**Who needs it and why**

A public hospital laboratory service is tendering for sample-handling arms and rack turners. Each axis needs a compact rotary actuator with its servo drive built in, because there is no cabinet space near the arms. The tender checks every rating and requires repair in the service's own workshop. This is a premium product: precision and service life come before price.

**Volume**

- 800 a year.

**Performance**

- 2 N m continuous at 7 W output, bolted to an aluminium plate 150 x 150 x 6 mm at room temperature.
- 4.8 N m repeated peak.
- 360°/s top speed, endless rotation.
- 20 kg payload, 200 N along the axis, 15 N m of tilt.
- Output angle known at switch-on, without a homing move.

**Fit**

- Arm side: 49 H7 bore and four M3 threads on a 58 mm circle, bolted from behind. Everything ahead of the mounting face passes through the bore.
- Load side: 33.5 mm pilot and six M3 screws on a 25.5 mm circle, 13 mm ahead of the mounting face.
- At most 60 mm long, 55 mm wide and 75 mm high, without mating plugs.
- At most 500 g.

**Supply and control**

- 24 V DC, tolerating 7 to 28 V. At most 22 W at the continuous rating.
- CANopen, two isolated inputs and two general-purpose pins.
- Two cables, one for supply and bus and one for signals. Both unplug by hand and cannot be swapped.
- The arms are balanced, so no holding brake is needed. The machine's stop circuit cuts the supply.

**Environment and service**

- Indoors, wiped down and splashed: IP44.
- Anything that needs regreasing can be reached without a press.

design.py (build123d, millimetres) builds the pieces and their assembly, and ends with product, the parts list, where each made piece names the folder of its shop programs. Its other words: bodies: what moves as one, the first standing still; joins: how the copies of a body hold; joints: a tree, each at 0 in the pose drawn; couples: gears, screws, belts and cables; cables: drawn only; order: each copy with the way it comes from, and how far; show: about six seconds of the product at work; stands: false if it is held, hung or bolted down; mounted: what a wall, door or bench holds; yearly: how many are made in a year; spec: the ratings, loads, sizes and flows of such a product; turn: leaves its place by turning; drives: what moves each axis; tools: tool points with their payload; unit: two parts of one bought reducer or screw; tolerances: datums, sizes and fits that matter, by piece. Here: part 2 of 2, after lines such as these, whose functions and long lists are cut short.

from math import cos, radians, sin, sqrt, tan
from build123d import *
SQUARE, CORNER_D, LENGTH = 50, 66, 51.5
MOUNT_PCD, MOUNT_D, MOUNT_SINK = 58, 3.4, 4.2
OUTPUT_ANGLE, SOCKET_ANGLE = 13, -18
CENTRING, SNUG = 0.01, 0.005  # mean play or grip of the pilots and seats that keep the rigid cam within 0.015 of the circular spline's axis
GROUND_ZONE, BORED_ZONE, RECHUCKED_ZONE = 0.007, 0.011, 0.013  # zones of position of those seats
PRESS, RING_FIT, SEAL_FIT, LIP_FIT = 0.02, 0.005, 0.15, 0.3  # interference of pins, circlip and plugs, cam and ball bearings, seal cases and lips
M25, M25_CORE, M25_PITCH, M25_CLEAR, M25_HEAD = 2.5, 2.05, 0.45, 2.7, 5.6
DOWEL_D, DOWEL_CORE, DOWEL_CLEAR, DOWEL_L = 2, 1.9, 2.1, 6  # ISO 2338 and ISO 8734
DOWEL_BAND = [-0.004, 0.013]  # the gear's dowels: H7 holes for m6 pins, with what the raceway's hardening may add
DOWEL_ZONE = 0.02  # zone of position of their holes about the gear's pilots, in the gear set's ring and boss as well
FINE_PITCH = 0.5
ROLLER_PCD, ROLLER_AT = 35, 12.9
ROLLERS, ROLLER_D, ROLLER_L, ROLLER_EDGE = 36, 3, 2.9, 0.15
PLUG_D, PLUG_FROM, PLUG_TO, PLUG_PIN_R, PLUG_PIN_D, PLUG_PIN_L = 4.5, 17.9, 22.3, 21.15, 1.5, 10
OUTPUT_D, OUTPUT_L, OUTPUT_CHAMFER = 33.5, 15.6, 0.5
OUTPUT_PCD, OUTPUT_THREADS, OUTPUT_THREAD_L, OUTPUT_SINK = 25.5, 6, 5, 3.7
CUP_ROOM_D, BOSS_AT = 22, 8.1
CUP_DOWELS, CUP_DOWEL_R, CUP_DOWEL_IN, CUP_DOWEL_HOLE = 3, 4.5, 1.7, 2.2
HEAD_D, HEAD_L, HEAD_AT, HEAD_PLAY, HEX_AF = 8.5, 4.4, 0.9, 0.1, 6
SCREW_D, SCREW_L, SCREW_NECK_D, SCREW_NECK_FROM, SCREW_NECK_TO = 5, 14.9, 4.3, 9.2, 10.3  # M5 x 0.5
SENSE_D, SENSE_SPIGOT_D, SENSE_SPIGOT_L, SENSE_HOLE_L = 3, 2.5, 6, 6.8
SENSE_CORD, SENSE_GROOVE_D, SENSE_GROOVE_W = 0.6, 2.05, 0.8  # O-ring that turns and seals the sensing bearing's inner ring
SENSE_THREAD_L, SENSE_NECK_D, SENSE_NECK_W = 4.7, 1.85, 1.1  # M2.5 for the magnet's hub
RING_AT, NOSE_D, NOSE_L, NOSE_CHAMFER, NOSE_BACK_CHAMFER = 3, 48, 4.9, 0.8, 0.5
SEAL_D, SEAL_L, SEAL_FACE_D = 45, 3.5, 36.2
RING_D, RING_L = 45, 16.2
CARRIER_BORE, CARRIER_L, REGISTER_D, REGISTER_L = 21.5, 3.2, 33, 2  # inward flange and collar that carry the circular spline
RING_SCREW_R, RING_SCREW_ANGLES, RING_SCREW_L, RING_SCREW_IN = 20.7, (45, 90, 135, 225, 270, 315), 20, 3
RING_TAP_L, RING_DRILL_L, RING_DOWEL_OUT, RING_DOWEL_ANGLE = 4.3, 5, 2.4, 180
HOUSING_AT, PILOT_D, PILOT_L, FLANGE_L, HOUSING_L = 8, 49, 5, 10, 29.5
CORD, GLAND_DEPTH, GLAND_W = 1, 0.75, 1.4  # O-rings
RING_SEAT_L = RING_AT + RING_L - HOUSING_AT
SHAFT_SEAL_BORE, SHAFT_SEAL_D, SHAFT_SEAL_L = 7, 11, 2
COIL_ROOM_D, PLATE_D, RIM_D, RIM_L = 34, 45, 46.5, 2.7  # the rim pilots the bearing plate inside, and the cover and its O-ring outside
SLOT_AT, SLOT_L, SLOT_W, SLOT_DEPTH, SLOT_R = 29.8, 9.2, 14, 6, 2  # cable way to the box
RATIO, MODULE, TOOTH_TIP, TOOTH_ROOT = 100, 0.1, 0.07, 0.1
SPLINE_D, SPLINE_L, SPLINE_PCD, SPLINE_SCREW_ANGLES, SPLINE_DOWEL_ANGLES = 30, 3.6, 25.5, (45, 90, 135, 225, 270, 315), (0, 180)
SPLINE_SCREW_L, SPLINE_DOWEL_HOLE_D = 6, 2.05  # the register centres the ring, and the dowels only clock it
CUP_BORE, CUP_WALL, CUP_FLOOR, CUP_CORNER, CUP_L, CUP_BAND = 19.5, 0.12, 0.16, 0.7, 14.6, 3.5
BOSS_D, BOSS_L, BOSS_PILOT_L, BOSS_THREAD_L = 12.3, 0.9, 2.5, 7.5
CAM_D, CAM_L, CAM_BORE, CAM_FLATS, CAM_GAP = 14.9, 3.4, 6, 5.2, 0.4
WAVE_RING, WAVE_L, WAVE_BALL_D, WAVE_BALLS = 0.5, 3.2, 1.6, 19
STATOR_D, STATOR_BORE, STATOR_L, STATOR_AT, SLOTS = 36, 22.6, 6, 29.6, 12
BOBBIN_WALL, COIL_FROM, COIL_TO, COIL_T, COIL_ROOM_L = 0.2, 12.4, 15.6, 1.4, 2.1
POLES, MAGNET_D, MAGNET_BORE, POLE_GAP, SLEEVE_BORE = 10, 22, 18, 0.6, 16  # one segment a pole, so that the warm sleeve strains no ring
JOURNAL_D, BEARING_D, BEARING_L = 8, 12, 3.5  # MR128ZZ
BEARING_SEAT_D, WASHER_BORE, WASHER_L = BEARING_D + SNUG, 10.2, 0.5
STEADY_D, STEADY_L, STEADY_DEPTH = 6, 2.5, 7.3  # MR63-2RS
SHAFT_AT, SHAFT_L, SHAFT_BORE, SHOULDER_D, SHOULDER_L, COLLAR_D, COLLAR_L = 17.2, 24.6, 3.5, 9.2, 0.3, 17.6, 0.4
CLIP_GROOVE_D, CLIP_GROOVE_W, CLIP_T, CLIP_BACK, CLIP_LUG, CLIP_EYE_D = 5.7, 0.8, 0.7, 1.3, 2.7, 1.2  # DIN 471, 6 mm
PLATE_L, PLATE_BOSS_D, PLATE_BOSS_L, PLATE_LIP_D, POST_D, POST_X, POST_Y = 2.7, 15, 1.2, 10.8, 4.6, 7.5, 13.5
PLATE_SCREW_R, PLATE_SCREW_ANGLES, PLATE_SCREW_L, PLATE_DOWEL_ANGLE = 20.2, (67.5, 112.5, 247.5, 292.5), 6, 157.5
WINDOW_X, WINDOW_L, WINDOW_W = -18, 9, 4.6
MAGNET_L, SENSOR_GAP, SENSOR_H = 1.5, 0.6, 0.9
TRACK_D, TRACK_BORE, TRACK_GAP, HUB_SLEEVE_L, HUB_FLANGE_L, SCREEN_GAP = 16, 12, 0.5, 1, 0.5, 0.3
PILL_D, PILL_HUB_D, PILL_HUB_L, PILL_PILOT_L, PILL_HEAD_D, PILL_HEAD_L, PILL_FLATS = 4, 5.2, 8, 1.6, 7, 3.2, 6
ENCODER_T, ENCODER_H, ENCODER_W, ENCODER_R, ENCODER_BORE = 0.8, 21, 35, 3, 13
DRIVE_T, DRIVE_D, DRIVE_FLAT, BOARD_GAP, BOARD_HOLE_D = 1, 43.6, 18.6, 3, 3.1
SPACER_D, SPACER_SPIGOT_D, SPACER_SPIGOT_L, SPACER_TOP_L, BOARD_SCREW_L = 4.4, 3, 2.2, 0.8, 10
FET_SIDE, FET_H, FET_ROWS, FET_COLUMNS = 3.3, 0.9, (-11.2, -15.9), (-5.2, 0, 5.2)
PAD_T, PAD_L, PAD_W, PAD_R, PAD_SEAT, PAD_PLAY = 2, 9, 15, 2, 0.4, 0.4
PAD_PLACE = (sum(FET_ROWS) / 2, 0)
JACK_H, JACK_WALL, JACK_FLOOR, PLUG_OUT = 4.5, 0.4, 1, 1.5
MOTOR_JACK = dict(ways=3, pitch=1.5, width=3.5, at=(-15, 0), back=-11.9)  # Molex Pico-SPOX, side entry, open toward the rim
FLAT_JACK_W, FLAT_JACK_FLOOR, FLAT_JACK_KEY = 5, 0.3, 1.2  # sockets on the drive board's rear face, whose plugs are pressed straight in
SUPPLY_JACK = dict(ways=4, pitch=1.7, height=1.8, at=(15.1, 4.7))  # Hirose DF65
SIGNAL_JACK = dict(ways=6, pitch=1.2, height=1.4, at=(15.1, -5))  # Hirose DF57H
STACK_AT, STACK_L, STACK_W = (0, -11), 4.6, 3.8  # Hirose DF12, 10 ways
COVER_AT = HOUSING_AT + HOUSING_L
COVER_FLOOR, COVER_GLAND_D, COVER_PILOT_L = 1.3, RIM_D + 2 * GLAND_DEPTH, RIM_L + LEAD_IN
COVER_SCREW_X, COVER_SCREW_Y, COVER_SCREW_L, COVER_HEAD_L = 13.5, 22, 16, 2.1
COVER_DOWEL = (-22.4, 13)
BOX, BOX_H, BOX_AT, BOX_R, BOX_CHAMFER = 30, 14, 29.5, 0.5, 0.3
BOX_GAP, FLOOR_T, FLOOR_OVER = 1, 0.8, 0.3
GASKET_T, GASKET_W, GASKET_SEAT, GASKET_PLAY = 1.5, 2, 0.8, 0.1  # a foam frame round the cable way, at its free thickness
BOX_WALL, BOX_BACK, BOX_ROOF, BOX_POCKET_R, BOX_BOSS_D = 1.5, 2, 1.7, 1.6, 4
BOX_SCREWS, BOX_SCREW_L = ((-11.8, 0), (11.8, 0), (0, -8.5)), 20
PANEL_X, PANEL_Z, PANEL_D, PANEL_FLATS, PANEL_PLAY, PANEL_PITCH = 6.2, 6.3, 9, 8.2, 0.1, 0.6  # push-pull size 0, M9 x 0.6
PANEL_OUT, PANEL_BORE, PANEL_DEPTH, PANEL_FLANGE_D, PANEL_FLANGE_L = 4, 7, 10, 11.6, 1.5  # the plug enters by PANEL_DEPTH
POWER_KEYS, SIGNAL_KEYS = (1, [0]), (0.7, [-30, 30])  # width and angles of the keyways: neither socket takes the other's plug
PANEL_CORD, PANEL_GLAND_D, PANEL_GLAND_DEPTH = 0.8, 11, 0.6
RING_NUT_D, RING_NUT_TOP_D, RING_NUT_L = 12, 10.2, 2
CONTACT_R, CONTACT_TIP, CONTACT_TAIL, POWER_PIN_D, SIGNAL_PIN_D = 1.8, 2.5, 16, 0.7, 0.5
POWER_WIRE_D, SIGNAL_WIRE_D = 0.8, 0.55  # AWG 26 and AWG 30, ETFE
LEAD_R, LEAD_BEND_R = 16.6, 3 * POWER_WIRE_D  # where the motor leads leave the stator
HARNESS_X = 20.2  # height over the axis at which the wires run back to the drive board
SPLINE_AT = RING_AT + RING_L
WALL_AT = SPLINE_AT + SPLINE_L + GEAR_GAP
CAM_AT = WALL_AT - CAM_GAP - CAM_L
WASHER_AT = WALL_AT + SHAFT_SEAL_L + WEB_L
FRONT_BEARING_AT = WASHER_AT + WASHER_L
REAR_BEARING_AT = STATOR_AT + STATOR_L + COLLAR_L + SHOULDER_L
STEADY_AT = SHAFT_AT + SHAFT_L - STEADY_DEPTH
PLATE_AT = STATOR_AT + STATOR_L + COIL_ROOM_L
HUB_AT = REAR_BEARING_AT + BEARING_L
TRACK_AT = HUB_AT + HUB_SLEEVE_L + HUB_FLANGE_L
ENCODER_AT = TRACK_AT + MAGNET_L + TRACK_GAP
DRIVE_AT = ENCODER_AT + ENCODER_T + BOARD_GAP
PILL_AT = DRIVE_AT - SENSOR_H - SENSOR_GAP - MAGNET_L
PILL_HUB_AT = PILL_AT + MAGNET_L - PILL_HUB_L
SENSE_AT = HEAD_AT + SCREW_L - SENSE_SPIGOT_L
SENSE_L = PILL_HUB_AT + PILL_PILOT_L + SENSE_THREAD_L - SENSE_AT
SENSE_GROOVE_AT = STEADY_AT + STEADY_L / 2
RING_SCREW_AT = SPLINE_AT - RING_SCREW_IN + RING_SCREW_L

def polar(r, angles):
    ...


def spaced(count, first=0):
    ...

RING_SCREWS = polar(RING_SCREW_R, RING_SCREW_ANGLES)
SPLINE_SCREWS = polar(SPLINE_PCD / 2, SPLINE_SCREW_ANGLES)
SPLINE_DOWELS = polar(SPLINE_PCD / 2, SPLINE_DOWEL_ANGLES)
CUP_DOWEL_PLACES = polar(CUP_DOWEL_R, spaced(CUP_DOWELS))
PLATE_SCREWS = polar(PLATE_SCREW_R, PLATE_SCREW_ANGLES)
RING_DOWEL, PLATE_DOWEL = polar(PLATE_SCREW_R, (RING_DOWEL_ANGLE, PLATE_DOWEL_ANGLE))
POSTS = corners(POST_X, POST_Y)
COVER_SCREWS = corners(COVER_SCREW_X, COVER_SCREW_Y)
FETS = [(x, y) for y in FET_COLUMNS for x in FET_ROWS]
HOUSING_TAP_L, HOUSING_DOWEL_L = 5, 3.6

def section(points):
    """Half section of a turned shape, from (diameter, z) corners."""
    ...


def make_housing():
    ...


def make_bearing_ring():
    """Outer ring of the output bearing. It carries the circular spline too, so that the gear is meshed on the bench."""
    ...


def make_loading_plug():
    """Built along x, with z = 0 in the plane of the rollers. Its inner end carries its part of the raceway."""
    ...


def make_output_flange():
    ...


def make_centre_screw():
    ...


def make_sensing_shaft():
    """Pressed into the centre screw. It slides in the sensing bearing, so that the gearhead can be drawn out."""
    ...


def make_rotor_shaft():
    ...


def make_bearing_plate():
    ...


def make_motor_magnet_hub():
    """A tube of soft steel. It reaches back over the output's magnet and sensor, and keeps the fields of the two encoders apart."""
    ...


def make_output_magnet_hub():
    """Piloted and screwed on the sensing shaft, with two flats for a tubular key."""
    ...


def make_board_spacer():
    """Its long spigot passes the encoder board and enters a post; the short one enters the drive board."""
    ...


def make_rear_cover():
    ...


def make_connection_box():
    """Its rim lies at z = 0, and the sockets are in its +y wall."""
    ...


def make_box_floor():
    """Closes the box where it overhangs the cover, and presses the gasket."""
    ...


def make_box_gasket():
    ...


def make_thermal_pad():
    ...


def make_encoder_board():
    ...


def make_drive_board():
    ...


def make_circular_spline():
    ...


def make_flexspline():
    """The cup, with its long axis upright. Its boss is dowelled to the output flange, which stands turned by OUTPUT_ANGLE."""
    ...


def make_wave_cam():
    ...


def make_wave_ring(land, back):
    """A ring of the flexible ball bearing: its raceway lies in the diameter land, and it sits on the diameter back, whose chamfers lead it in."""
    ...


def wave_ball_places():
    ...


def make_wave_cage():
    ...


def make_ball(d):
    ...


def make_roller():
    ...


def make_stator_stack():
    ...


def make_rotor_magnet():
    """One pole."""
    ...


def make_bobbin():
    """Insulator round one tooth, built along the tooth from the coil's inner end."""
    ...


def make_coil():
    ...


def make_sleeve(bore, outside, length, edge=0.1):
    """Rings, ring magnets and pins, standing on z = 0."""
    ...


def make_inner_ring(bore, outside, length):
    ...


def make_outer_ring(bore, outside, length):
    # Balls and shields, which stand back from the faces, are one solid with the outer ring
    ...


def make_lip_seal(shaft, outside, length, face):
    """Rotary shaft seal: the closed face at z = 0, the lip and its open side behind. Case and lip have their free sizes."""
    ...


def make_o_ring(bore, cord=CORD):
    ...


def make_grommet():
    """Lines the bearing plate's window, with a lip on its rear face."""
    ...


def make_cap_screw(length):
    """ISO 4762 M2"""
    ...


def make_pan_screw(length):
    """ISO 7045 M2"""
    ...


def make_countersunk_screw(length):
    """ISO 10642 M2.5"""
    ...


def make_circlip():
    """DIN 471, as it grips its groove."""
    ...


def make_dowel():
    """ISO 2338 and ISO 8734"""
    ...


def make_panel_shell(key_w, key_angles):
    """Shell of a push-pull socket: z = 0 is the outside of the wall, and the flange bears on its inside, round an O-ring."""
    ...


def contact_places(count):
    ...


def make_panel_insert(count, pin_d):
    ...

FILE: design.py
def make_ring_nut():
    with BuildPart() as nut:
        revolve(section([(PANEL_D, 0), (RING_NUT_D, 0), (RING_NUT_D, 0.6), (RING_NUT_TOP_D, RING_NUT_L), (PANEL_D, RING_NUT_L)]), Axis.Z)
        with Locations((0, RING_NUT_D / 2, RING_NUT_L), (0, -RING_NUT_D / 2, RING_NUT_L)):
            Box(1.2, 1.8, 2.8, mode=Mode.SUBTRACT)  # slots for the key
    return nut.part


def jack_length(jack):
    return jack["pitch"] * (jack["ways"] - 1) + 3


def make_jack(jack):
    """Board socket with its back on z = 0, open toward -z, with a keyway in one wall."""
    with BuildPart() as socket:
        Box(jack["width"], jack_length(jack), JACK_H, align=(Align.CENTER, Align.CENTER, Align.MAX))
        with BuildSketch(Plane.XY.offset(-JACK_FLOOR)):
            Rectangle(jack["width"] - 2 * JACK_WALL, jack_length(jack) - 2 * JACK_WALL)
            with Locations((jack["width"] / 2, 0)):
                Rectangle(jack["width"], 1.2)
        extrude(amount=-JACK_H, mode=Mode.SUBTRACT)
    return socket.part


def make_jack_plug(jack):
    """Keyed, and held in its socket by friction."""
    with BuildPart() as plug:
        with BuildSketch(Plane.XY.offset(-JACK_FLOOR)):
            Rectangle(jack["width"] - 2 * JACK_WALL + 2 * PRESS, jack_length(jack) - 2 * JACK_WALL + 2 * PRESS)
            with Locations((jack["width"] / 4, 0)):
                Rectangle(jack["width"] / 2, 1.1)
        extrude(amount=JACK_FLOOR - JACK_H)
        with BuildSketch(Plane.XY.offset(-JACK_H)):
            Rectangle(jack["width"], jack_length(jack))
        extrude(amount=-PLUG_OUT)
    return plug.part


def flat_plug_outline(jack, grip=0):
    """The plug of a flat socket, with its wires toward +x and a key on one side."""
    length = jack_length(jack) - 2 * JACK_WALL + 2 * grip
    with BuildSketch(mode=Mode.PRIVATE) as outline:
        with Locations((JACK_WALL / 2, 0)):
            Rectangle(FLAT_JACK_W - JACK_WALL, length)
        with Locations((0, length / 2)):
            Rectangle(FLAT_JACK_KEY, 2 * JACK_WALL)
    return outline.sketch


def make_flat_jack(jack):
    """Board socket that stands on z = 0, open toward +z."""
    with BuildPart() as socket:
        Box(FLAT_JACK_W, jack_length(jack), jack["height"], align=(Align.CENTER, Align.CENTER, Align.MIN))
        extrude(Plane.XY.offset(FLAT_JACK_FLOOR) * flat_plug_outline(jack), jack["height"], mode=Mode.SUBTRACT)
    return socket.part


def make_flat_plug(jack):
    with BuildPart() as plug:
        extrude(Plane.XY.offset(FLAT_JACK_FLOOR) * flat_plug_outline(jack, PRESS), jack["height"] - FLAT_JACK_FLOOR)
    return plug.part


def make_stack_socket():
    with BuildPart() as socket:
        Box(STACK_W, STACK_L, 2.2, align=(Align.CENTER, Align.CENTER, Align.MIN))
        with Locations((0, 0, BOARD_GAP / 2 + 0.7)):
            Box(STACK_W - 1.4, STACK_L - 1, BOARD_GAP, mode=Mode.SUBTRACT)
    return socket.part


def make_stack_header():
    with BuildPart() as header:
        Box(STACK_W, STACK_L, BOARD_GAP - 2.2, align=(Align.CENTER, Align.CENTER, Align.MAX))
        Box(STACK_W - 1.4, STACK_L - 1, BOARD_GAP - 0.8, align=(Align.CENTER, Align.CENTER, Align.MAX))
    return header.part


def make_chip(side, height):
    with BuildPart() as chip:
        Box(side, side, height, align=(Align.CENTER, Align.CENTER, Align.MIN))
    return chip.part


# ---------------------------------------------------------------- places

AXIS = Location(Plane((0, 0, SQUARE / 2), x_dir=(0, 0, 1), z_dir=(0, 1, 0)))
BOX_PLACE = Pos(0, BOX_AT, SQUARE + BOX_GAP)
POWER_PANEL, SIGNAL_PANEL = (BOX_PLACE * Pos(x, BOX / 2, PANEL_Z) * Rot(-90, 0, 0) for x in (PANEL_X, -PANEL_X))
FLIP = Rot(180, 0, 0)
MOTOR_JACK_PLACE = AXIS * Pos(MOTOR_JACK["back"], 0, DRIVE_AT - MOTOR_JACK["width"] / 2) * Rot(0, 90, 0)
SENSOR_SIDE = 3
MOTOR_SENSOR = (0, TRACK_D / 2 + SENSOR_GAP + SENSOR_SIDE / 2)  # beside the ring magnet


def at(station, place=(0, 0), angle=0):
    return AXIS * Rot(0, 0, angle) * Pos(*place, station)


def point(place):
    return [round(v, 3) for v in place.position]


if __name__ == "__main__":
    dowel, roller, coil, bobbin, wave_ball = make_dowel(), make_roller(), make_coil(), make_bobbin(), make_ball(WAVE_BALL_D)
    inner_ring, outer_ring = make_inner_ring(JOURNAL_D, BEARING_D, BEARING_L), make_outer_ring(JOURNAL_D, BEARING_D, BEARING_L)
    teeth = [at(STATOR_AT + STATOR_L / 2, (COIL_FROM, 0), a) * Rot(0, 90, 0) for a in spaced(SLOTS)]
    wave_at, pole = CAM_AT + CAM_L - WAVE_L / 2, make_rotor_magnet()
    spline_screw, ring_screw, plate_screw, cover_screw = (make_cap_screw(n) for n in (SPLINE_SCREW_L, RING_SCREW_L, PLATE_SCREW_L, COVER_SCREW_L))
    board_screw, box_screw, spacer, fet = make_pan_screw(BOARD_SCREW_L), make_countersunk_screw(BOX_SCREW_L), make_board_spacer(), make_chip(FET_SIDE, FET_H)
    power_pin, signal_pin = (make_sleeve(0, d, CONTACT_TIP + CONTACT_TAIL) for d in (POWER_PIN_D, SIGNAL_PIN_D))
    socket_seal, ring_nut, sensor = make_o_ring(PANEL_D, PANEL_CORD), make_ring_nut(), make_chip(SENSOR_SIDE, SENSOR_H)
    assembly = Compound(children=[
        at(HOUSING_AT) * make_housing(),  # Housing-1
        at(RING_AT) * make_bearing_ring(),  # Bearing ring-1
        at(ROLLER_AT, (PLUG_FROM, 0)) * make_loading_plug(),  # Loading plug-1
        at(SPLINE_AT - PLUG_PIN_L, (PLUG_PIN_R, 0)) * make_sleeve(0.9, PLUG_PIN_D, PLUG_PIN_L),  # Plug pin-1
        *[at(ROLLER_AT, (ROLLER_PCD / 2, 0), a) * Rot(0, 45 if k % 2 else -45, 0) * roller for k, a in enumerate(spaced(ROLLERS))],  # Roller
        at(RING_AT) * make_lip_seal(OUTPUT_D, SEAL_D, SEAL_L, SEAL_FACE_D),  # Output seal-1
        at(HOUSING_AT + GLAND_W / 2) * make_o_ring(RING_D - CORD + GLAND_DEPTH),  # Nose O-ring-1
        at(SPLINE_AT - RING_DOWEL_OUT, RING_DOWEL) * dowel,  # Dowel-1
        *[at(RING_SCREW_AT, p) * ring_screw for p in RING_SCREWS],  # Ring screw
        at(0, angle=OUTPUT_ANGLE) * make_output_flange(),  # Output flange-1
        at(HEAD_AT, angle=SOCKET_ANGLE) * make_centre_screw(),  # Centre screw-1
        at(SENSE_AT) * make_sensing_shaft(),  # Sensing shaft-1
        at(SENSE_GROOVE_AT) * make_o_ring((SENSE_D + SENSE_GROOVE_D) / 2 - SENSE_CORD, SENSE_CORD),  # Sensing O-ring-1
        *[at(BOSS_AT - CUP_DOWEL_IN, p, OUTPUT_ANGLE) * dowel for p in CUP_DOWEL_PLACES],  # Cup dowel
        at(BOSS_AT) * make_flexspline(),  # Flexspline-1
        at(SPLINE_AT) * make_circular_spline(),  # Circular spline-1
        *[at(SPLINE_AT + SPLINE_L, p) * spline_screw for p in SPLINE_SCREWS],  # Spline screw
        *[at(SPLINE_AT - CARRIER_L, p) * dowel for p in SPLINE_DOWELS],  # Dowel
        at(CAM_AT) * make_wave_cam(),  # Wave generator cam-1
        at(wave_at) * make_wave_ring(CAM_D + 2 * WAVE_RING, CAM_D),  # Wave generator inner ring-1
        at(wave_at) * make_wave_ring(CUP_BORE - 2 * WAVE_RING, CUP_BORE),  # Wave generator outer ring-1
        *[at(wave_at, p) * wave_ball for p in wave_ball_places()],  # Wave generator ball
        at(wave_at) * make_wave_cage(),  # Wave generator cage-1
        at(CAM_AT - CLIP_T) * make_circlip(),  # Circlip-1
        at(WALL_AT + SHAFT_SEAL_L) * FLIP * make_lip_seal(SHAFT_SEAL_BORE, SHAFT_SEAL_D, SHAFT_SEAL_L, SHAFT_SEAL_BORE + 1.2),  # Shaft seal-1
        at(SHAFT_AT) * make_rotor_shaft(),  # Rotor shaft-1
        at(STATOR_AT) * make_sleeve(SLEEVE_BORE, MAGNET_BORE, STATOR_L),  # Rotor sleeve-1
        *[at(STATOR_AT, angle=a) * pole for a in spaced(POLES)],  # Rotor magnet
        at(STATOR_AT) * make_stator_stack(),  # Stator-1
        *[place * bobbin for place in teeth],  # Stator insulator
        *[place * coil for place in teeth],  # Stator coil
        at(WASHER_AT) * make_sleeve(WASHER_BORE, BEARING_D - 0.1, WASHER_L, 0),  # Wave washer-1
        *[at(z) * inner_ring for z in (FRONT_BEARING_AT, REAR_BEARING_AT)],  # Rotor bearing inner ring
        *[at(z) * outer_ring for z in (FRONT_BEARING_AT, REAR_BEARING_AT)],  # Rotor bearing outer ring
        at(STEADY_AT) * make_inner_ring(SENSE_D, STEADY_D, STEADY_L),  # Sensing bearing inner ring-1
        at(STEADY_AT) * make_outer_ring(SENSE_D, STEADY_D, STEADY_L),  # Sensing bearing outer ring-1
        at(PLATE_AT) * make_bearing_plate(),  # Bearing plate-1
        at(PLATE_AT, (WINDOW_X, 0)) * make_grommet(),  # Lead grommet-1
        at(PLATE_AT - HOUSING_DOWEL_L, PLATE_DOWEL) * dowel,  # Dowel-4
        *[at(PLATE_AT + PLATE_L, p) * plate_screw for p in PLATE_SCREWS],  # Plate screw
        at(HUB_AT) * make_motor_magnet_hub(),  # Motor magnet hub-1
        at(TRACK_AT) * make_sleeve(TRACK_BORE, TRACK_D, MAGNET_L),  # Motor encoder magnet-1
        at(PILL_HUB_AT) * make_output_magnet_hub(),  # Output magnet hub-1
        at(PILL_AT) * make_sleeve(0, PILL_D, MAGNET_L),  # Output encoder magnet-1
        at(ENCODER_AT) * make_encoder_board(),  # Encoder board-1
        at(DRIVE_AT - SENSOR_H) * sensor,  # Output encoder chip-1
        at(ENCODER_AT - SENSOR_H, MOTOR_SENSOR) * sensor,  # Motor encoder chip-1
        at(ENCODER_AT + ENCODER_T, STACK_AT) * make_stack_socket(),  # Stacking socket-1
        *[at(ENCODER_AT + ENCODER_T, p) * spacer for p in POSTS],  # Board spacer
        at(DRIVE_AT) * make_drive_board(),  # Drive board-1
        at(DRIVE_AT, STACK_AT) * make_stack_header(),  # Stacking header-1
        *[at(DRIVE_AT + DRIVE_T, p) * fet for p in FETS],  # Power transistor
        at(DRIVE_AT + DRIVE_T, SUPPLY_JACK["at"]) * make_flat_jack(SUPPLY_JACK),  # Supply board socket-1
        at(DRIVE_AT + DRIVE_T, SUPPLY_JACK["at"]) * make_flat_plug(SUPPLY_JACK),  # Supply plug-1
        at(DRIVE_AT + DRIVE_T, SIGNAL_JACK["at"]) * make_flat_jack(SIGNAL_JACK),  # Signal board socket-1
        at(DRIVE_AT + DRIVE_T, SIGNAL_JACK["at"]) * make_flat_plug(SIGNAL_JACK),  # Signal plug-1
        MOTOR_JACK_PLACE * make_jack(MOTOR_JACK),  # Motor board socket-1
        MOTOR_JACK_PLACE * make_jack_plug(MOTOR_JACK),  # Motor plug-1
        *[at(DRIVE_AT + DRIVE_T, p) * board_screw for p in POSTS],  # Board screw
        at(LENGTH - COVER_FLOOR + PAD_SEAT - PAD_T, PAD_PLACE) * make_thermal_pad(),  # Thermal pad-1
        at(COVER_AT + GLAND_W / 2) * make_o_ring(RIM_D - CORD + GLAND_DEPTH),  # Cover O-ring-1
        at(COVER_AT - HOUSING_DOWEL_L, COVER_DOWEL) * dowel,  # Dowel-5
        at(COVER_AT) * make_rear_cover(),  # Rear cover-1
        *[at(LENGTH - COVER_HEAD_L, p) * cover_screw for p in COVER_SCREWS],  # Cover screw
        BOX_PLACE * Pos(0, SLOT_AT - BOX_AT, -FLOOR_T - GASKET_T) * make_box_gasket(),  # Box gasket-1
        BOX_PLACE * Pos(0, 0, -FLOOR_T) * make_box_floor(),  # Box floor-1
        BOX_PLACE * make_connection_box(),  # Connection box-1
        *[BOX_PLACE * Pos(x, y, BOX_H) * box_screw for x, y in BOX_SCREWS],  # Box screw
        POWER_PANEL * make_panel_shell(*POWER_KEYS),  # Power socket-1
        POWER_PANEL * make_panel_insert(SUPPLY_JACK["ways"], POWER_PIN_D),  # Power socket insert-1
        *[POWER_PANEL * Pos(x, y, -CONTACT_TAIL) * power_pin for x, y in contact_places(SUPPLY_JACK["ways"])],  # Power socket contact
        SIGNAL_PANEL * make_panel_shell(*SIGNAL_KEYS),  # Signal socket-1
        SIGNAL_PANEL * make_panel_insert(SIGNAL_JACK["ways"], SIGNAL_PIN_D),  # Signal socket insert-1
        *[SIGNAL_PANEL * Pos(x, y, -CONTACT_TAIL) * signal_pin for x, y in contact_places(SIGNAL_JACK["ways"])],  # Signal socket contact
        *[place * Pos(0, 0, -BOX_BACK - PANEL_GLAND_DEPTH / 2) * socket_seal for place in (POWER_PANEL, SIGNAL_PANEL)],  # Socket O-ring
        *[place * ring_nut for place in (POWER_PANEL, SIGNAL_PANEL)],  # Socket nut
    ])


# ---------------------------------------------------------------- product

def copies(name, count):
    return [f"{name}-{k + 1}" for k in range(count)]


def made(folder, material, finish, **more):
    return {"folder": folder, "material": material, "finish": finish, **more}


def bought(name, material, finish, grams, **more):
    return {"bought": name, "material": material, "finish": finish, "grams": grams, **more}


def thread(male, d, pitch, start, end):
    return [{"male": male, "d": d, "pitch": pitch, "from": [0, 0, start], "to": [0, 0, end]}]


def toleranced(d, z, size, position=None, angle=90):
    """A round face on the main axis, with its band about the size as drawn, and the zone that its centre keeps to."""
    return {"at": [round(v, 4) for v in (*polar(d / 2, [angle])[0], z)], "size": size, **({"position": position} if position else {})}


def dowelled(places, z):
    """Fitted holes for the gear's dowels, which must go in together with a pilot."""
    return [{"at": [round(v, 4) for v in (*p, z)], "d": DOWEL_D, "size": DOWEL_BAND, "position": DOWEL_ZONE} for p in places]


def put(names, way, travel=45):
    return {"put": [names] if isinstance(names, str) else names, "from": way, "travel": travel}


def ways(jack):
    """Where the wires enter a plug, across the product."""
    return [jack["at"][1] + jack["pitch"] * (k - (jack["ways"] - 1) / 2) for k in range(jack["ways"])]


def harness(panel, jack, d, colours):
    """Wires from a panel socket: down through floor and slot, back over the stator, round the drive board's flat and into the plug."""
    tails = sorted(point(panel * Pos(x, y, -CONTACT_TAIL)) for x, y in contact_places(jack["ways"]))
    down, level = tails[0][1] - LEAD_BEND_R, SQUARE / 2 + HARNESS_X
    plug_y, plug_z = DRIVE_AT + DRIVE_T + (jack["height"] + FLAT_JACK_FLOOR) / 2, SQUARE / 2 + jack["at"][0] + FLAT_JACK_W / 2
    wires = []
    for tail, x, colour in zip(tails, ways(jack), colours):
        in_slot = round(0.7 * x, 2)
        wires.append({"d": d, "finish": colour, "through": [
            ["case", tail, [0, -1, 0]],
            ["case", [in_slot, down, SQUARE + BOX_GAP], [0, 0, -1]],
            ["case", [in_slot, down, level + LEAD_BEND_R], [0, 0, -1]],
            ["case", [in_slot, down + LEAD_BEND_R, level], [0, 1, 0]],
            ["case", [in_slot, PLATE_AT, level], [0, 1, 0]],
            ["case", [x, plug_y - (level - plug_z), level], [0, 1, 0]],
            ["case", [x, plug_y, plug_z], [0, 0, -1]]]})
    return wires


def motor_leads(colours):
    """From the stator back through the grommet, and in a bow into the plug from the rim's side."""
    _, y, z = point(MOTOR_JACK_PLACE * Pos(0, 0, -JACK_H - PLUG_OUT))
    return [{"d": POWER_WIRE_D, "finish": colour, "through": [
        ["case", [x, STATOR_AT + STATOR_L, SQUARE / 2 - LEAD_R], [0, 1, 0]],
        ["case", [x, y - LEAD_BEND_R, z - LEAD_BEND_R], [0, 1, 0]],
        ["case", [x, y, z], [0, 0, 1]]]} for x, colour in zip(ways(MOTOR_JACK), colours)]


FRONT, REAR, UP, DOWN = [0, -1, 0], [0, 1, 0], [0, 0, 1], [0, 0, -1]
CENTRE = [0, 0, SQUARE / 2]
ALUMINIUM, STEEL = "aluminium 6061-T6", "bearing steel 100Cr6"
GEAR = "strain wave gear set, size 8, ratio 100, full-length CSF cup, with ring, boss and cam bore to order, 4.8 N m repeated peak"
MOTOR = "frameless brushless motor 36 x 6, 10 poles, 24 V, 0.027 N m/A, 1.3 A rated, 2.4 A peak"
ROTOR_BEARING, SENSING_BEARING = "ball bearing MR128ZZ 8 x 12 x 3.5, class P5, radial clearance MC5 (0.013 to 0.020)", "ball bearing MR63-2RS 3 x 6 x 2.5"
POWER_SOCKET = "push-pull panel socket size 0, IP68, key G, 4 contacts 7 A"
SIGNAL_SOCKET = "push-pull panel socket size 0, IP68, key B, 6 contacts 2.5 A"
PANEL_THREAD = thread(True, PANEL_D, PANEL_PITCH, -BOX_BACK, PANEL_OUT)
WAVE_GENERATOR = ["Wave generator cam-1", "Wave generator inner ring-1", "Wave generator outer ring-1", "Wave generator cage-1", *copies("Wave generator ball", WAVE_BALLS)]
STATOR = ["Stator-1", *copies("Stator insulator", SLOTS), *copies("Stator coil", SLOTS)]
ROTOR = ["Rotor sleeve-1", *copies("Rotor magnet", POLES)]
TRANSISTORS = copies("Power transistor", len(FETS))
DRIVE_FRONT = ["Output encoder chip-1", "Stacking header-1", "Motor board socket-1"]
DRIVE_REAR = [*TRANSISTORS, "Supply board socket-1", "Signal board socket-1"]

product = {
    "name": "Flat strain wave servo actuator with integrated drive, size 8, ratio 100",
    "yearly": 800,
    "pieces": {
        "Housing": made("housing", ALUMINIUM, "aluminium"),
        "Bearing ring": made("bearing_ring", STEEL, "nickel steel"),
        "Loading plug": made("loading_plug", STEEL, "steel"),
        "Output flange": made("output_flange", STEEL, "blackened steel"),
        "Centre screw": made("centre_screw", "stainless steel 303", "stainless steel", threads=thread(True, SCREW_D, FINE_PITCH, SCREW_NECK_TO, SCREW_L)),
        "Sensing shaft": made("sensing_shaft", "stainless steel 303", "stainless steel",
                              threads=thread(True, M25, M25_PITCH, SENSE_L - SENSE_THREAD_L + SENSE_NECK_W, SENSE_L)),
        "Rotor shaft": made("rotor_shaft", "alloy steel 42CrMo4", "blackened steel"),
        "Bearing plate": made("bearing_plate", ALUMINIUM, "aluminium"),
        "Motor magnet hub": made("motor_magnet_hub", "free-cutting steel 11SMnPb30", "nickel steel"),
        "Output magnet hub": made("output_magnet_hub", "brass C360", "brass", threads=thread(False, M25, M25_PITCH, PILL_PILOT_L, PILL_HUB_L - MAGNET_L)),
        "Board spacer": made("board_spacer", "brass C360", "brass"),
        "Rear cover": made("rear_cover", ALUMINIUM, "aluminium"),
        "Connection box": made("connection_box", ALUMINIUM, "aluminium"),
        "Box floor": made("box_floor", "aluminium 5052-H32", "black paint"),
        "Box gasket": made("box_gasket", "foam", "black rubber"),
        "Thermal pad": made("thermal_pad", "silicone", "#8fa6c4 rubber"),
        "Encoder board": made("encoder_board", "FR4", "green"),
        "Drive board": made("drive_board", "FR4", "green"),
        "Circular spline": bought(GEAR, "ductile iron", "steel", 9.1),
        "Flexspline": bought(GEAR, "alloy steel 42CrMo4", "steel", 6.3, flexible=True, threads=thread(False, SCREW_D, FINE_PITCH, BOSS_PILOT_L, BOSS_THREAD_L)),
        "Wave generator cam": bought(GEAR, "steel C45", "steel", 3.9),
        "Wave generator inner ring": bought(GEAR, STEEL, "steel", 0.6),
        "Wave generator outer ring": bought(GEAR, STEEL, "steel", 0.7),
        "Wave generator ball": bought(GEAR, STEEL, "chrome", 0.02),
        "Wave generator cage": bought(GEAR, "PA6", "#d8c9a0 plastic", 0.1),
        "Stator": bought(MOTOR, "electrical steel M270-35A", "dark grey steel", 18),
        "Stator insulator": bought(MOTOR, "PBT-GF30", "white plastic", 0.05),

        "Stator coil": bought(MOTOR, "copper", "copper", 0.8),
        "Rotor magnet": bought(MOTOR, "neodymium", "nickel steel", 0.54),
        "Rotor sleeve": bought(MOTOR, "mild steel S235", "steel", 2.5),
        "Roller": bought("cylindrical bearing roller 3 x 2.9, grade G2, in sorts of 0.002", STEEL, "chrome", 0.16),
        "Plug pin": bought("spring pin ISO 8752 1.5 x 10", "spring steel", "blackened steel", 0.1),
        "Output seal": bought("rotary shaft lip seal 33.5 x 45 x 3.5, NBR", "rubber NBR", "black rubber", 3.5),
        "Shaft seal": bought("rotary shaft lip seal 7 x 11 x 2, NBR", "rubber NBR", "black rubber", 0.2),
        "Nose O-ring": bought("O-ring 44 x 1, NBR", "rubber NBR", "black rubber", 0.14),
        "Cover O-ring": bought("O-ring 45 x 1, NBR", "rubber NBR", "black rubber", 0.14),
        "Sensing O-ring": bought("O-ring 2 x 0.6, NBR", "rubber NBR", "black rubber", 0.003),
        "Socket O-ring": bought("O-ring 9 x 0.8, NBR", "rubber NBR", "black rubber", 0.02),
        "Lead grommet": bought("oval flanged bush for a slot 9 x 4.6, silicone", "silicone", "black rubber", 0.1),
        "Rotor bearing inner ring": bought(ROTOR_BEARING, STEEL, "steel", 0.4),
        "Rotor bearing outer ring": bought(ROTOR_BEARING, STEEL, "steel", 0.7),
        "Sensing bearing inner ring": bought(SENSING_BEARING, STEEL, "steel", 0.1),
        "Sensing bearing outer ring": bought(SENSING_BEARING, STEEL, "steel", 0.2),
        "Wave washer": bought("wave washer for 12 mm bearings, free height 0.9, 20 N at 0.5", "spring steel", "blackened steel", 0.03),
        "Motor encoder magnet": bought("ring magnet 16 x 12 x 1.5, magnetised across", "neodymium", "dark grey steel", 1),
        "Output encoder magnet": bought("disc magnet 4 x 1.5, magnetised across", "neodymium", "nickel steel", 0.14),
        "Output encoder chip": bought("magnetic angle sensor MA730, 14 bit, 3.3 V", "epoxy", "black plastic", 0.03),
        "Motor encoder chip": bought("magnetic angle sensor MA600, 15 bit, 3.3 V", "epoxy", "black plastic", 0.03),
        "Power transistor": bought("MOSFET CSD18543Q3A, 60 V, 8 milliohm", "epoxy", "black plastic", 0.03),
        "Stacking socket": bought("board-to-board socket DF12, 10 ways", "PA6", "#d8c9a0 plastic", 0.05),
        "Stacking header": bought("board-to-board header DF12, 10 ways", "PA6", "#d8c9a0 plastic", 0.05),
        "Supply board socket": bought("flat board socket DF65, 4 ways, 4 A", "PA6", "black plastic", 0.08),
        "Supply plug": bought("flat crimp plug DF65, 4 ways, 4 A", "PA6", "white plastic", 0.1),
        "Signal board socket": bought("flat board socket DF57H, 6 ways, 1 A", "PA6", "black plastic", 0.06),
        "Signal plug": bought("flat crimp plug DF57H, 6 ways, 1 A", "PA6", "white plastic", 0.08),
        "Motor board socket": bought("side-entry board socket Pico-SPOX, 3 ways, 2.5 A", "PA6", "white plastic", 0.12),
        "Motor plug": bought("crimp plug Pico-SPOX, 3 ways, 2.5 A", "PA6", "white plastic", 0.12),
        "Power socket": bought(POWER_SOCKET, "brass C360", "chrome", 2.8, threads=PANEL_THREAD),
        "Power socket insert": bought(POWER_SOCKET, "PPS-GF40", "black plastic", 0.4),
        "Power socket contact": bought(POWER_SOCKET, "brass C360", "gold", 0.06),
        "Signal socket": bought(SIGNAL_SOCKET, "brass C360", "chrome", 2.8, threads=PANEL_THREAD),
        "Signal socket insert": bought(SIGNAL_SOCKET, "PPS-GF40", "black plastic", 0.4),
        "Signal socket contact": bought(SIGNAL_SOCKET, "brass C360", "gold", 0.03),
        "Socket nut": bought("conical slotted ring nut M9 x 0.6", "brass C360", "chrome", 0.6, threads=thread(False, PANEL_D, PANEL_PITCH, 0, RING_NUT_L)),
        "Circlip": bought("retaining ring DIN 471 6 x 0.7", "spring steel", "blackened steel", 0.08, flexible=True),
        "Dowel": {"bought": f"ISO2338 {DOWEL_D}x{DOWEL_L}"},
        "Cup dowel": bought(f"hardened dowel pin ISO 8734 {DOWEL_D} x {DOWEL_L}", STEEL, "steel", 0.15),
        "Ring screw": {"bought": f"ISO4762 M2x{RING_SCREW_L}"},
        "Spline screw": {"bought": f"ISO4762 M2x{SPLINE_SCREW_L}"},
        "Plate screw": {"bought": f"ISO4762 M2x{PLATE_SCREW_L}"},
        "Cover screw": {"bought": f"ISO4762 M2x{COVER_SCREW_L}", "finish": "stainless steel"},
        "Board screw": {"bought": f"ISO7045 M2x{BOARD_SCREW_L}"},
        "Box screw": {"bought": f"ISO10642 M2.5x{BOX_SCREW_L}", "finish": "stainless steel"},
    },
    "bodies": {
        "case": ["Housing-1"],
        "output": ["Output flange-1", "Centre screw-1", "Sensing shaft-1", "Sensing O-ring-1", "Flexspline-1", *copies("Cup dowel", CUP_DOWELS),
                   "Sensing bearing inner ring-1", "Output magnet hub-1", "Output encoder magnet-1"],
        "rotor": ["Rotor shaft-1", *ROTOR, *WAVE_GENERATOR, "Circlip-1", *copies("Rotor bearing inner ring", 2),
                  "Sensing bearing outer ring-1", "Motor magnet hub-1", "Motor encoder magnet-1"],
    },
    # Round seats are glued with retaining compound.
    # The front rotor bearing floats on the wave washer, whose 20 N hold the rear one on its lip against the cam's 12 N of thrust.
    "joins": [
        ["Plug pin-1", "Bearing ring-1", "press"], ["Output seal-1", "Bearing ring-1", "press"], ["Shaft seal-1", "Housing-1", "press"],
        *[[name, "Housing-1", "glue"] for name in ("Dowel-1", "Dowel-4", "Dowel-5")],
        *[[name, "Bearing ring-1", "glue"] for name in ("Dowel-2", "Dowel-3")],
        *[[name, "Output flange-1", "glue"] for name in copies("Cup dowel", CUP_DOWELS)],
        ["Sensing shaft-1", "Centre screw-1", "press"], ["Stator-1", "Housing-1", "glue"], ["Rotor sleeve-1", "Rotor shaft-1", "glue"],
        *[[name, "Rotor shaft-1", "press"] for name in copies("Rotor bearing inner ring", 2)],
        ["Sensing bearing outer ring-1", "Rotor shaft-1", "glue"], ["Rotor bearing outer ring-2", "Bearing plate-1", "press"],
        ["Bearing plate-1", "Housing-1", "press"],  # a light fit, which its screws draw home
        ["Wave generator cam-1", "Rotor shaft-1", "press"], ["Circlip-1", "Rotor shaft-1", "press"], ["Lead grommet-1", "Bearing plate-1", "press"],
        ["Box floor-1", "Connection box-1", "glue"],  # a bead of sealant round the rim and the feet
        ["Box gasket-1", "Housing-1", "glue"], ["Thermal pad-1", "Rear cover-1", "glue"],  # each has one self-adhesive face
        ["Motor magnet hub-1", "Rotor shaft-1", "glue"], ["Motor encoder magnet-1", "Motor magnet hub-1", "glue"],
        ["Output encoder magnet-1", "Output magnet hub-1", "glue"],
        *[[name, "Encoder board-1", "solder"] for name in ("Motor encoder chip-1", "Stacking socket-1", *copies("Board spacer", len(POSTS)))],
        *[[name, "Drive board-1", "solder"] for name in (*DRIVE_FRONT, *DRIVE_REAR)],
        *[[f"{name} socket insert-1", f"{name} socket-1", "press"] for name in ("Power", "Signal")],
        *[[f"{name} plug-1", f"{name} board socket-1", "press"] for name in ("Supply", "Signal", "Motor")],  # friction locks
    ],
    "joints": [
        {"name": "output", "type": "hinge", "on": "case", "moves": "output", "at": [0, ROLLER_AT, SQUARE / 2], "axis": REAR},
        {"name": "rotor", "type": "hinge", "on": "case", "moves": "rotor", "at": [0, STATOR_AT + STATOR_L / 2, SQUARE / 2], "axis": REAR},
    ],
    "couples": [{"follows": "rotor", "drive": "output", "ratio": -RATIO, "between": ["Wave generator outer ring-1", "Flexspline-1"], "unit": True}],
    "drives": [{"joint": "output", "by": ["Stator-1", "Rotor magnet-1"], "rated": 2.0, "peak": 4.8, "speed": 360, "brake": False}],
    "tools": [{"on": "Output flange-1", "at": CENTRE, "payload_kg": 20}],
    # Rails
    #   24 V (7 to 28 V), 0.9 A rated, 2.4 A peak: from the machine, by the power socket and the supply plug (AWG 26) to the drive board.
    #   3.3 V, 0.2 A: from the step-down converter on the drive board, for controller, CAN transceiver and both encoders.
    # Motor: six transistors and their gate driver on the drive board, by the motor plug and three leads (AWG 26); 1.3 A rated, 2.4 A peak.
    # Motor encoder: a chip on the encoder board, by SPI through the stacking connector to the controller.
    # Output encoder: a chip on the drive board, by SPI. Inside the steel hub it gets 0.8 mT of the motor's ring against 80 of its own magnet:
    #   0.6 degrees, where 1.8 would mistake the motor's turn. This follows the rotor's angle, and calibration takes it out.
    # Temperature: a thermistor beside the transistors, to the controller.
    # CANopen: two wires of the power socket, by the supply plug to the transceiver, which bears a short to the supply.
    # Two isolated inputs and two general pins: signal socket, six wires (AWG 30), signal plug, optocouplers and controller.
    #   Each general pin bears 28 V: it is read through a divider, and an open drain sinks up to 0.1 A from it.
    # The inlet has a 3 A fuse and a 600 W surge diode, which clamps at 45 V at most; all parts on the link bear 50 V.
    # Braking: from 30 V on the link the controller adds field current, and the windings burn up to 9 W. The diode alone bears the 0.8 J
    #   of a stop from top speed without load. An axis that lowers loads for long, or stops large inertias, needs a shunt regulator on its supply.
    # 0 V is insulated from the housing, but for 1 M and 10 nF at one post; the cable's shield reaches the housing by socket, box and box screws, on bare seats.
    # There is no brake and no stop button: the machine's stop circuit cuts the 24 V.
    "cables": [
        *harness(POWER_PANEL, SUPPLY_JACK, POWER_WIRE_D, ["yellow plastic", "green plastic", "black plastic", "red plastic"]),
        *harness(SIGNAL_PANEL, SIGNAL_JACK, SIGNAL_WIRE_D, ["white plastic", "grey plastic", "brown plastic", "black plastic", "blue plastic", "orange plastic"]),
        *motor_leads(["red plastic", "white plastic", "black plastic"]),
    ],
    # Grease: SK-2 strain wave grease throughout, at the steps below; the ball bearings come filled.
    # To open the gear: take off cover and boards, unscrew the output magnet's hub and the six ring screws, and draw the gearhead out.
    # The rollers are then regreased through the groove in the loading plug's side, while the output flange is turned.
    # The circular spline comes off first, as its teeth still catch the free cup, and goes back on as at the steps below.
    "order": [
        {"put": ["Housing-1"]},
        put("Shaft seal-1", FRONT),  # its lip greased
        put("Dowel-1", FRONT),
        put(["Dowel-4", "Dowel-5"], REAR),
        put(STATOR, REAR),
        put("Wave washer-1", REAR),
        # No press goes through the rear bearing's balls: it enters the plate by its outer ring, and goes onto the shaft by its inner ring, through the plate's lip
        {"group": "bearing plate", "steps": [
            {"put": ["Bearing plate-1"]},
            put(["Rotor bearing inner ring-2", "Rotor bearing outer ring-2"], FRONT),
            put("Lead grommet-1", REAR)]},
        {"group": "rotor", "steps": [
            {"put": ["Rotor shaft-1"]},
            put(ROTOR, FRONT),
            put(["Rotor bearing inner ring-1", "Rotor bearing outer ring-1"], FRONT),
            put("@bearing plate", REAR),
            put(["Sensing bearing inner ring-1", "Sensing bearing outer ring-1"], REAR)]},
        put("@rotor", REAR),
        put(copies("Plate screw", len(PLATE_SCREWS)), REAR),
        put(WAVE_GENERATOR, FRONT),  # pressed on against the shaft's rear end; 0.2 g of grease in its bearing
        put("Circlip-1", FRONT),
        # The sensing shaft is pressed in oiled, held in a collet just behind its spigot: its groove and neck do not bear the press
        {"group": "centre", "steps": [{"put": ["Centre screw-1"]}, put("Sensing shaft-1", REAR), put("Sensing O-ring-1", REAR)]},
        {"group": "gearhead", "steps": [
            {"put": ["Output flange-1"]},
            put("Bearing ring-1", REAR),
            # The rollers' sort is chosen to the measured raceways, for a preload of 0.001 to 0.003 on each roller
            *[{**put(f"Roller-{k + 1}", UP, 12), **({"turn": {"at": CENTRE, "axis": REAR, "angle": -360 * k / ROLLERS}} if k else {})} for k in reversed(range(ROLLERS))],
            put("Loading plug-1", UP, 12),  # after 0.6 g of grease through its hole
            put("Plug pin-1", REAR),
            put("Output seal-1", FRONT),  # its lip greased
            # The cup is drawn onto its dowels while their retaining compound is still wet
            put(copies("Cup dowel", CUP_DOWELS), REAR),
            put("Flexspline-1", REAR),
            put("@centre", FRONT),
            put(["Dowel-2", "Dowel-3"], REAR),  # set to height by a stop punch, and left to cure
            # The circular spline goes onto the free cup in open view, with 0.2 g of grease in the teeth, and must mesh alike on two opposite sides
            put("Circular spline-1", REAR),
            put(copies("Spline screw", len(SPLINE_SCREWS)), REAR),
            put("Nose O-ring-1", REAR)]},
        # The wave generator enters last: the cup is lined with 0.8 g of grease, and the rotor is turned slowly from behind
        put("@gearhead", FRONT),
        put(copies("Ring screw", len(RING_SCREWS)), REAR),
        {"group": "output magnet", "steps": [{"put": ["Output magnet hub-1"]}, put("Output encoder magnet-1", REAR)]},
        put("@output magnet", REAR),
        {"group": "motor magnet", "steps": [{"put": ["Motor magnet hub-1"]}, put("Motor encoder magnet-1", REAR)]},
        put("@motor magnet", REAR),
        put("Cover O-ring-1", REAR),
        put("Box gasket-1", UP),
        # The wires are soldered to the sockets on the bench
        {"group": "box", "steps": [
            {"put": ["Connection box-1"]},
            *[step for k, (name, jack) in enumerate((("Power", SUPPLY_JACK), ("Signal", SIGNAL_JACK)), 1) for step in (
                {"group": name, "steps": [{"put": [f"{name} socket-1", f"{name} socket insert-1", *copies(f"{name} socket contact", jack["ways"])]}, put(f"Socket O-ring-{k}", REAR)]},
                {"put": [f"@{name}"], "path": [[0, -BOX_BACK - PANEL_OUT - 0.1, 0], [0, 0, -20]]})],
            put(copies("Socket nut", 2), REAR),
            put("Box floor-1", DOWN)]},
        # The two flat plugs go down the cable way as the box is set on, and hang out at the open rear until the boards are fast
        put("@box", UP),
        put(copies("Box screw", len(BOX_SCREWS)), UP),
        {"group": "encoder board", "steps": [{"put": ["Encoder board-1"]}, put("Motor encoder chip-1", FRONT), put(["Stacking socket-1", *copies("Board spacer", len(POSTS))], REAR)]},
        put("@encoder board", REAR),
        {"group": "drive board", "steps": [{"put": ["Drive board-1"]}, put(DRIVE_REAR, REAR), put(DRIVE_FRONT, FRONT)]},
        put("@drive board", REAR),
        put(copies("Board screw", len(POSTS)), REAR),
        put(["Supply plug-1", "Signal plug-1"], REAR),
        put("Motor plug-1", DOWN),
        {"group": "cover", "steps": [{"put": ["Rear cover-1"]}, put("Thermal pad-1", FRONT)]},
        put("@cover", REAR),
        put(copies("Cover screw", len(COVER_SCREWS)), REAR),
    ],
    "show": [{"move": {"output": 90}, "seconds": 1.2}, {"move": {"output": -90}, "seconds": 1.5}, {"move": {"output": 360}, "seconds": 2}, {"move": {"output": 0}, "seconds": 1.5}],
    # The seats that centre the rigid cam in the circular spline, the pilot for the machine, and the dowels that carry the torque
    "tolerances": {
        "Housing": {"features": [
            toleranced(PILOT_D, PILOT_L / 2, "h7"), toleranced(RING_D, RING_SEAT_L / 2, "JS5"),
            toleranced(BEARING_SEAT_D, FRONT_BEARING_AT + BEARING_L / 2 - HOUSING_AT, "JS5", BORED_ZONE),
            toleranced(PLATE_D, HOUSING_L + RIM_L / 2, "JS5", RECHUCKED_ZONE, angle=180)]},
        "Bearing ring": {"datums": [[0, (RING_D + REGISTER_D) / 4, RING_L], [0, (RING_D - CENTRING) / 2, RING_L - CARRIER_L]], "features": [
            toleranced(RING_D - CENTRING, RING_L - CARRIER_L, "js5"), toleranced(SPLINE_D + SNUG, RING_L + REGISTER_L / 2, "JS5", GROUND_ZONE),
            *dowelled(SPLINE_DOWELS, RING_L - CARRIER_L / 2)]},
        "Bearing plate": {"features": [
            toleranced(PLATE_D + CENTRING, PLATE_L / 2, "js6", angle=180), toleranced(BEARING_D - RING_FIT, 0, "JS5", BORED_ZONE)]},
        "Rotor shaft": {"features": [
            toleranced(CAM_BORE + RING_FIT, CAM_AT + CAM_L / 2 - SHAFT_AT, "js5"),
            *[toleranced(JOURNAL_D + RING_FIT, z + BEARING_L / 2 - SHAFT_AT, "js5") for z in (FRONT_BEARING_AT, REAR_BEARING_AT)]]},
        "Output flange": {"features": dowelled(CUP_DOWEL_PLACES, BOSS_AT - CUP_DOWEL_IN / 2)},
    },
    "stands": False,
    "mounted": ["Housing-1"],
    "spec": {
        "size": [SQUARE, LENGTH, SQUARE + BOX_GAP + BOX_H], "grams": 410, "volts": 24, "watts": 22, "ip": 44,
        "mates": [["Housing-1", f"PCD {MOUNT_PCD}"], ["Output flange-1", f"PCD {OUTPUT_PCD}"], ["Output flange-1", "M3"]],
        # Peak torque, axial load, and the side load that tilts the output bearing with 15 N m
        "loads": [{"joint": "output", "newton_metres": 4.8}, {"on": "Output flange-1", "newtons": 200, "way": REAR, "at": CENTRE},
                  {"on": "Output flange-1", "newtons": round(15000 / ROLLER_AT), "way": DOWN, "at": CENTRE}],
    },
}
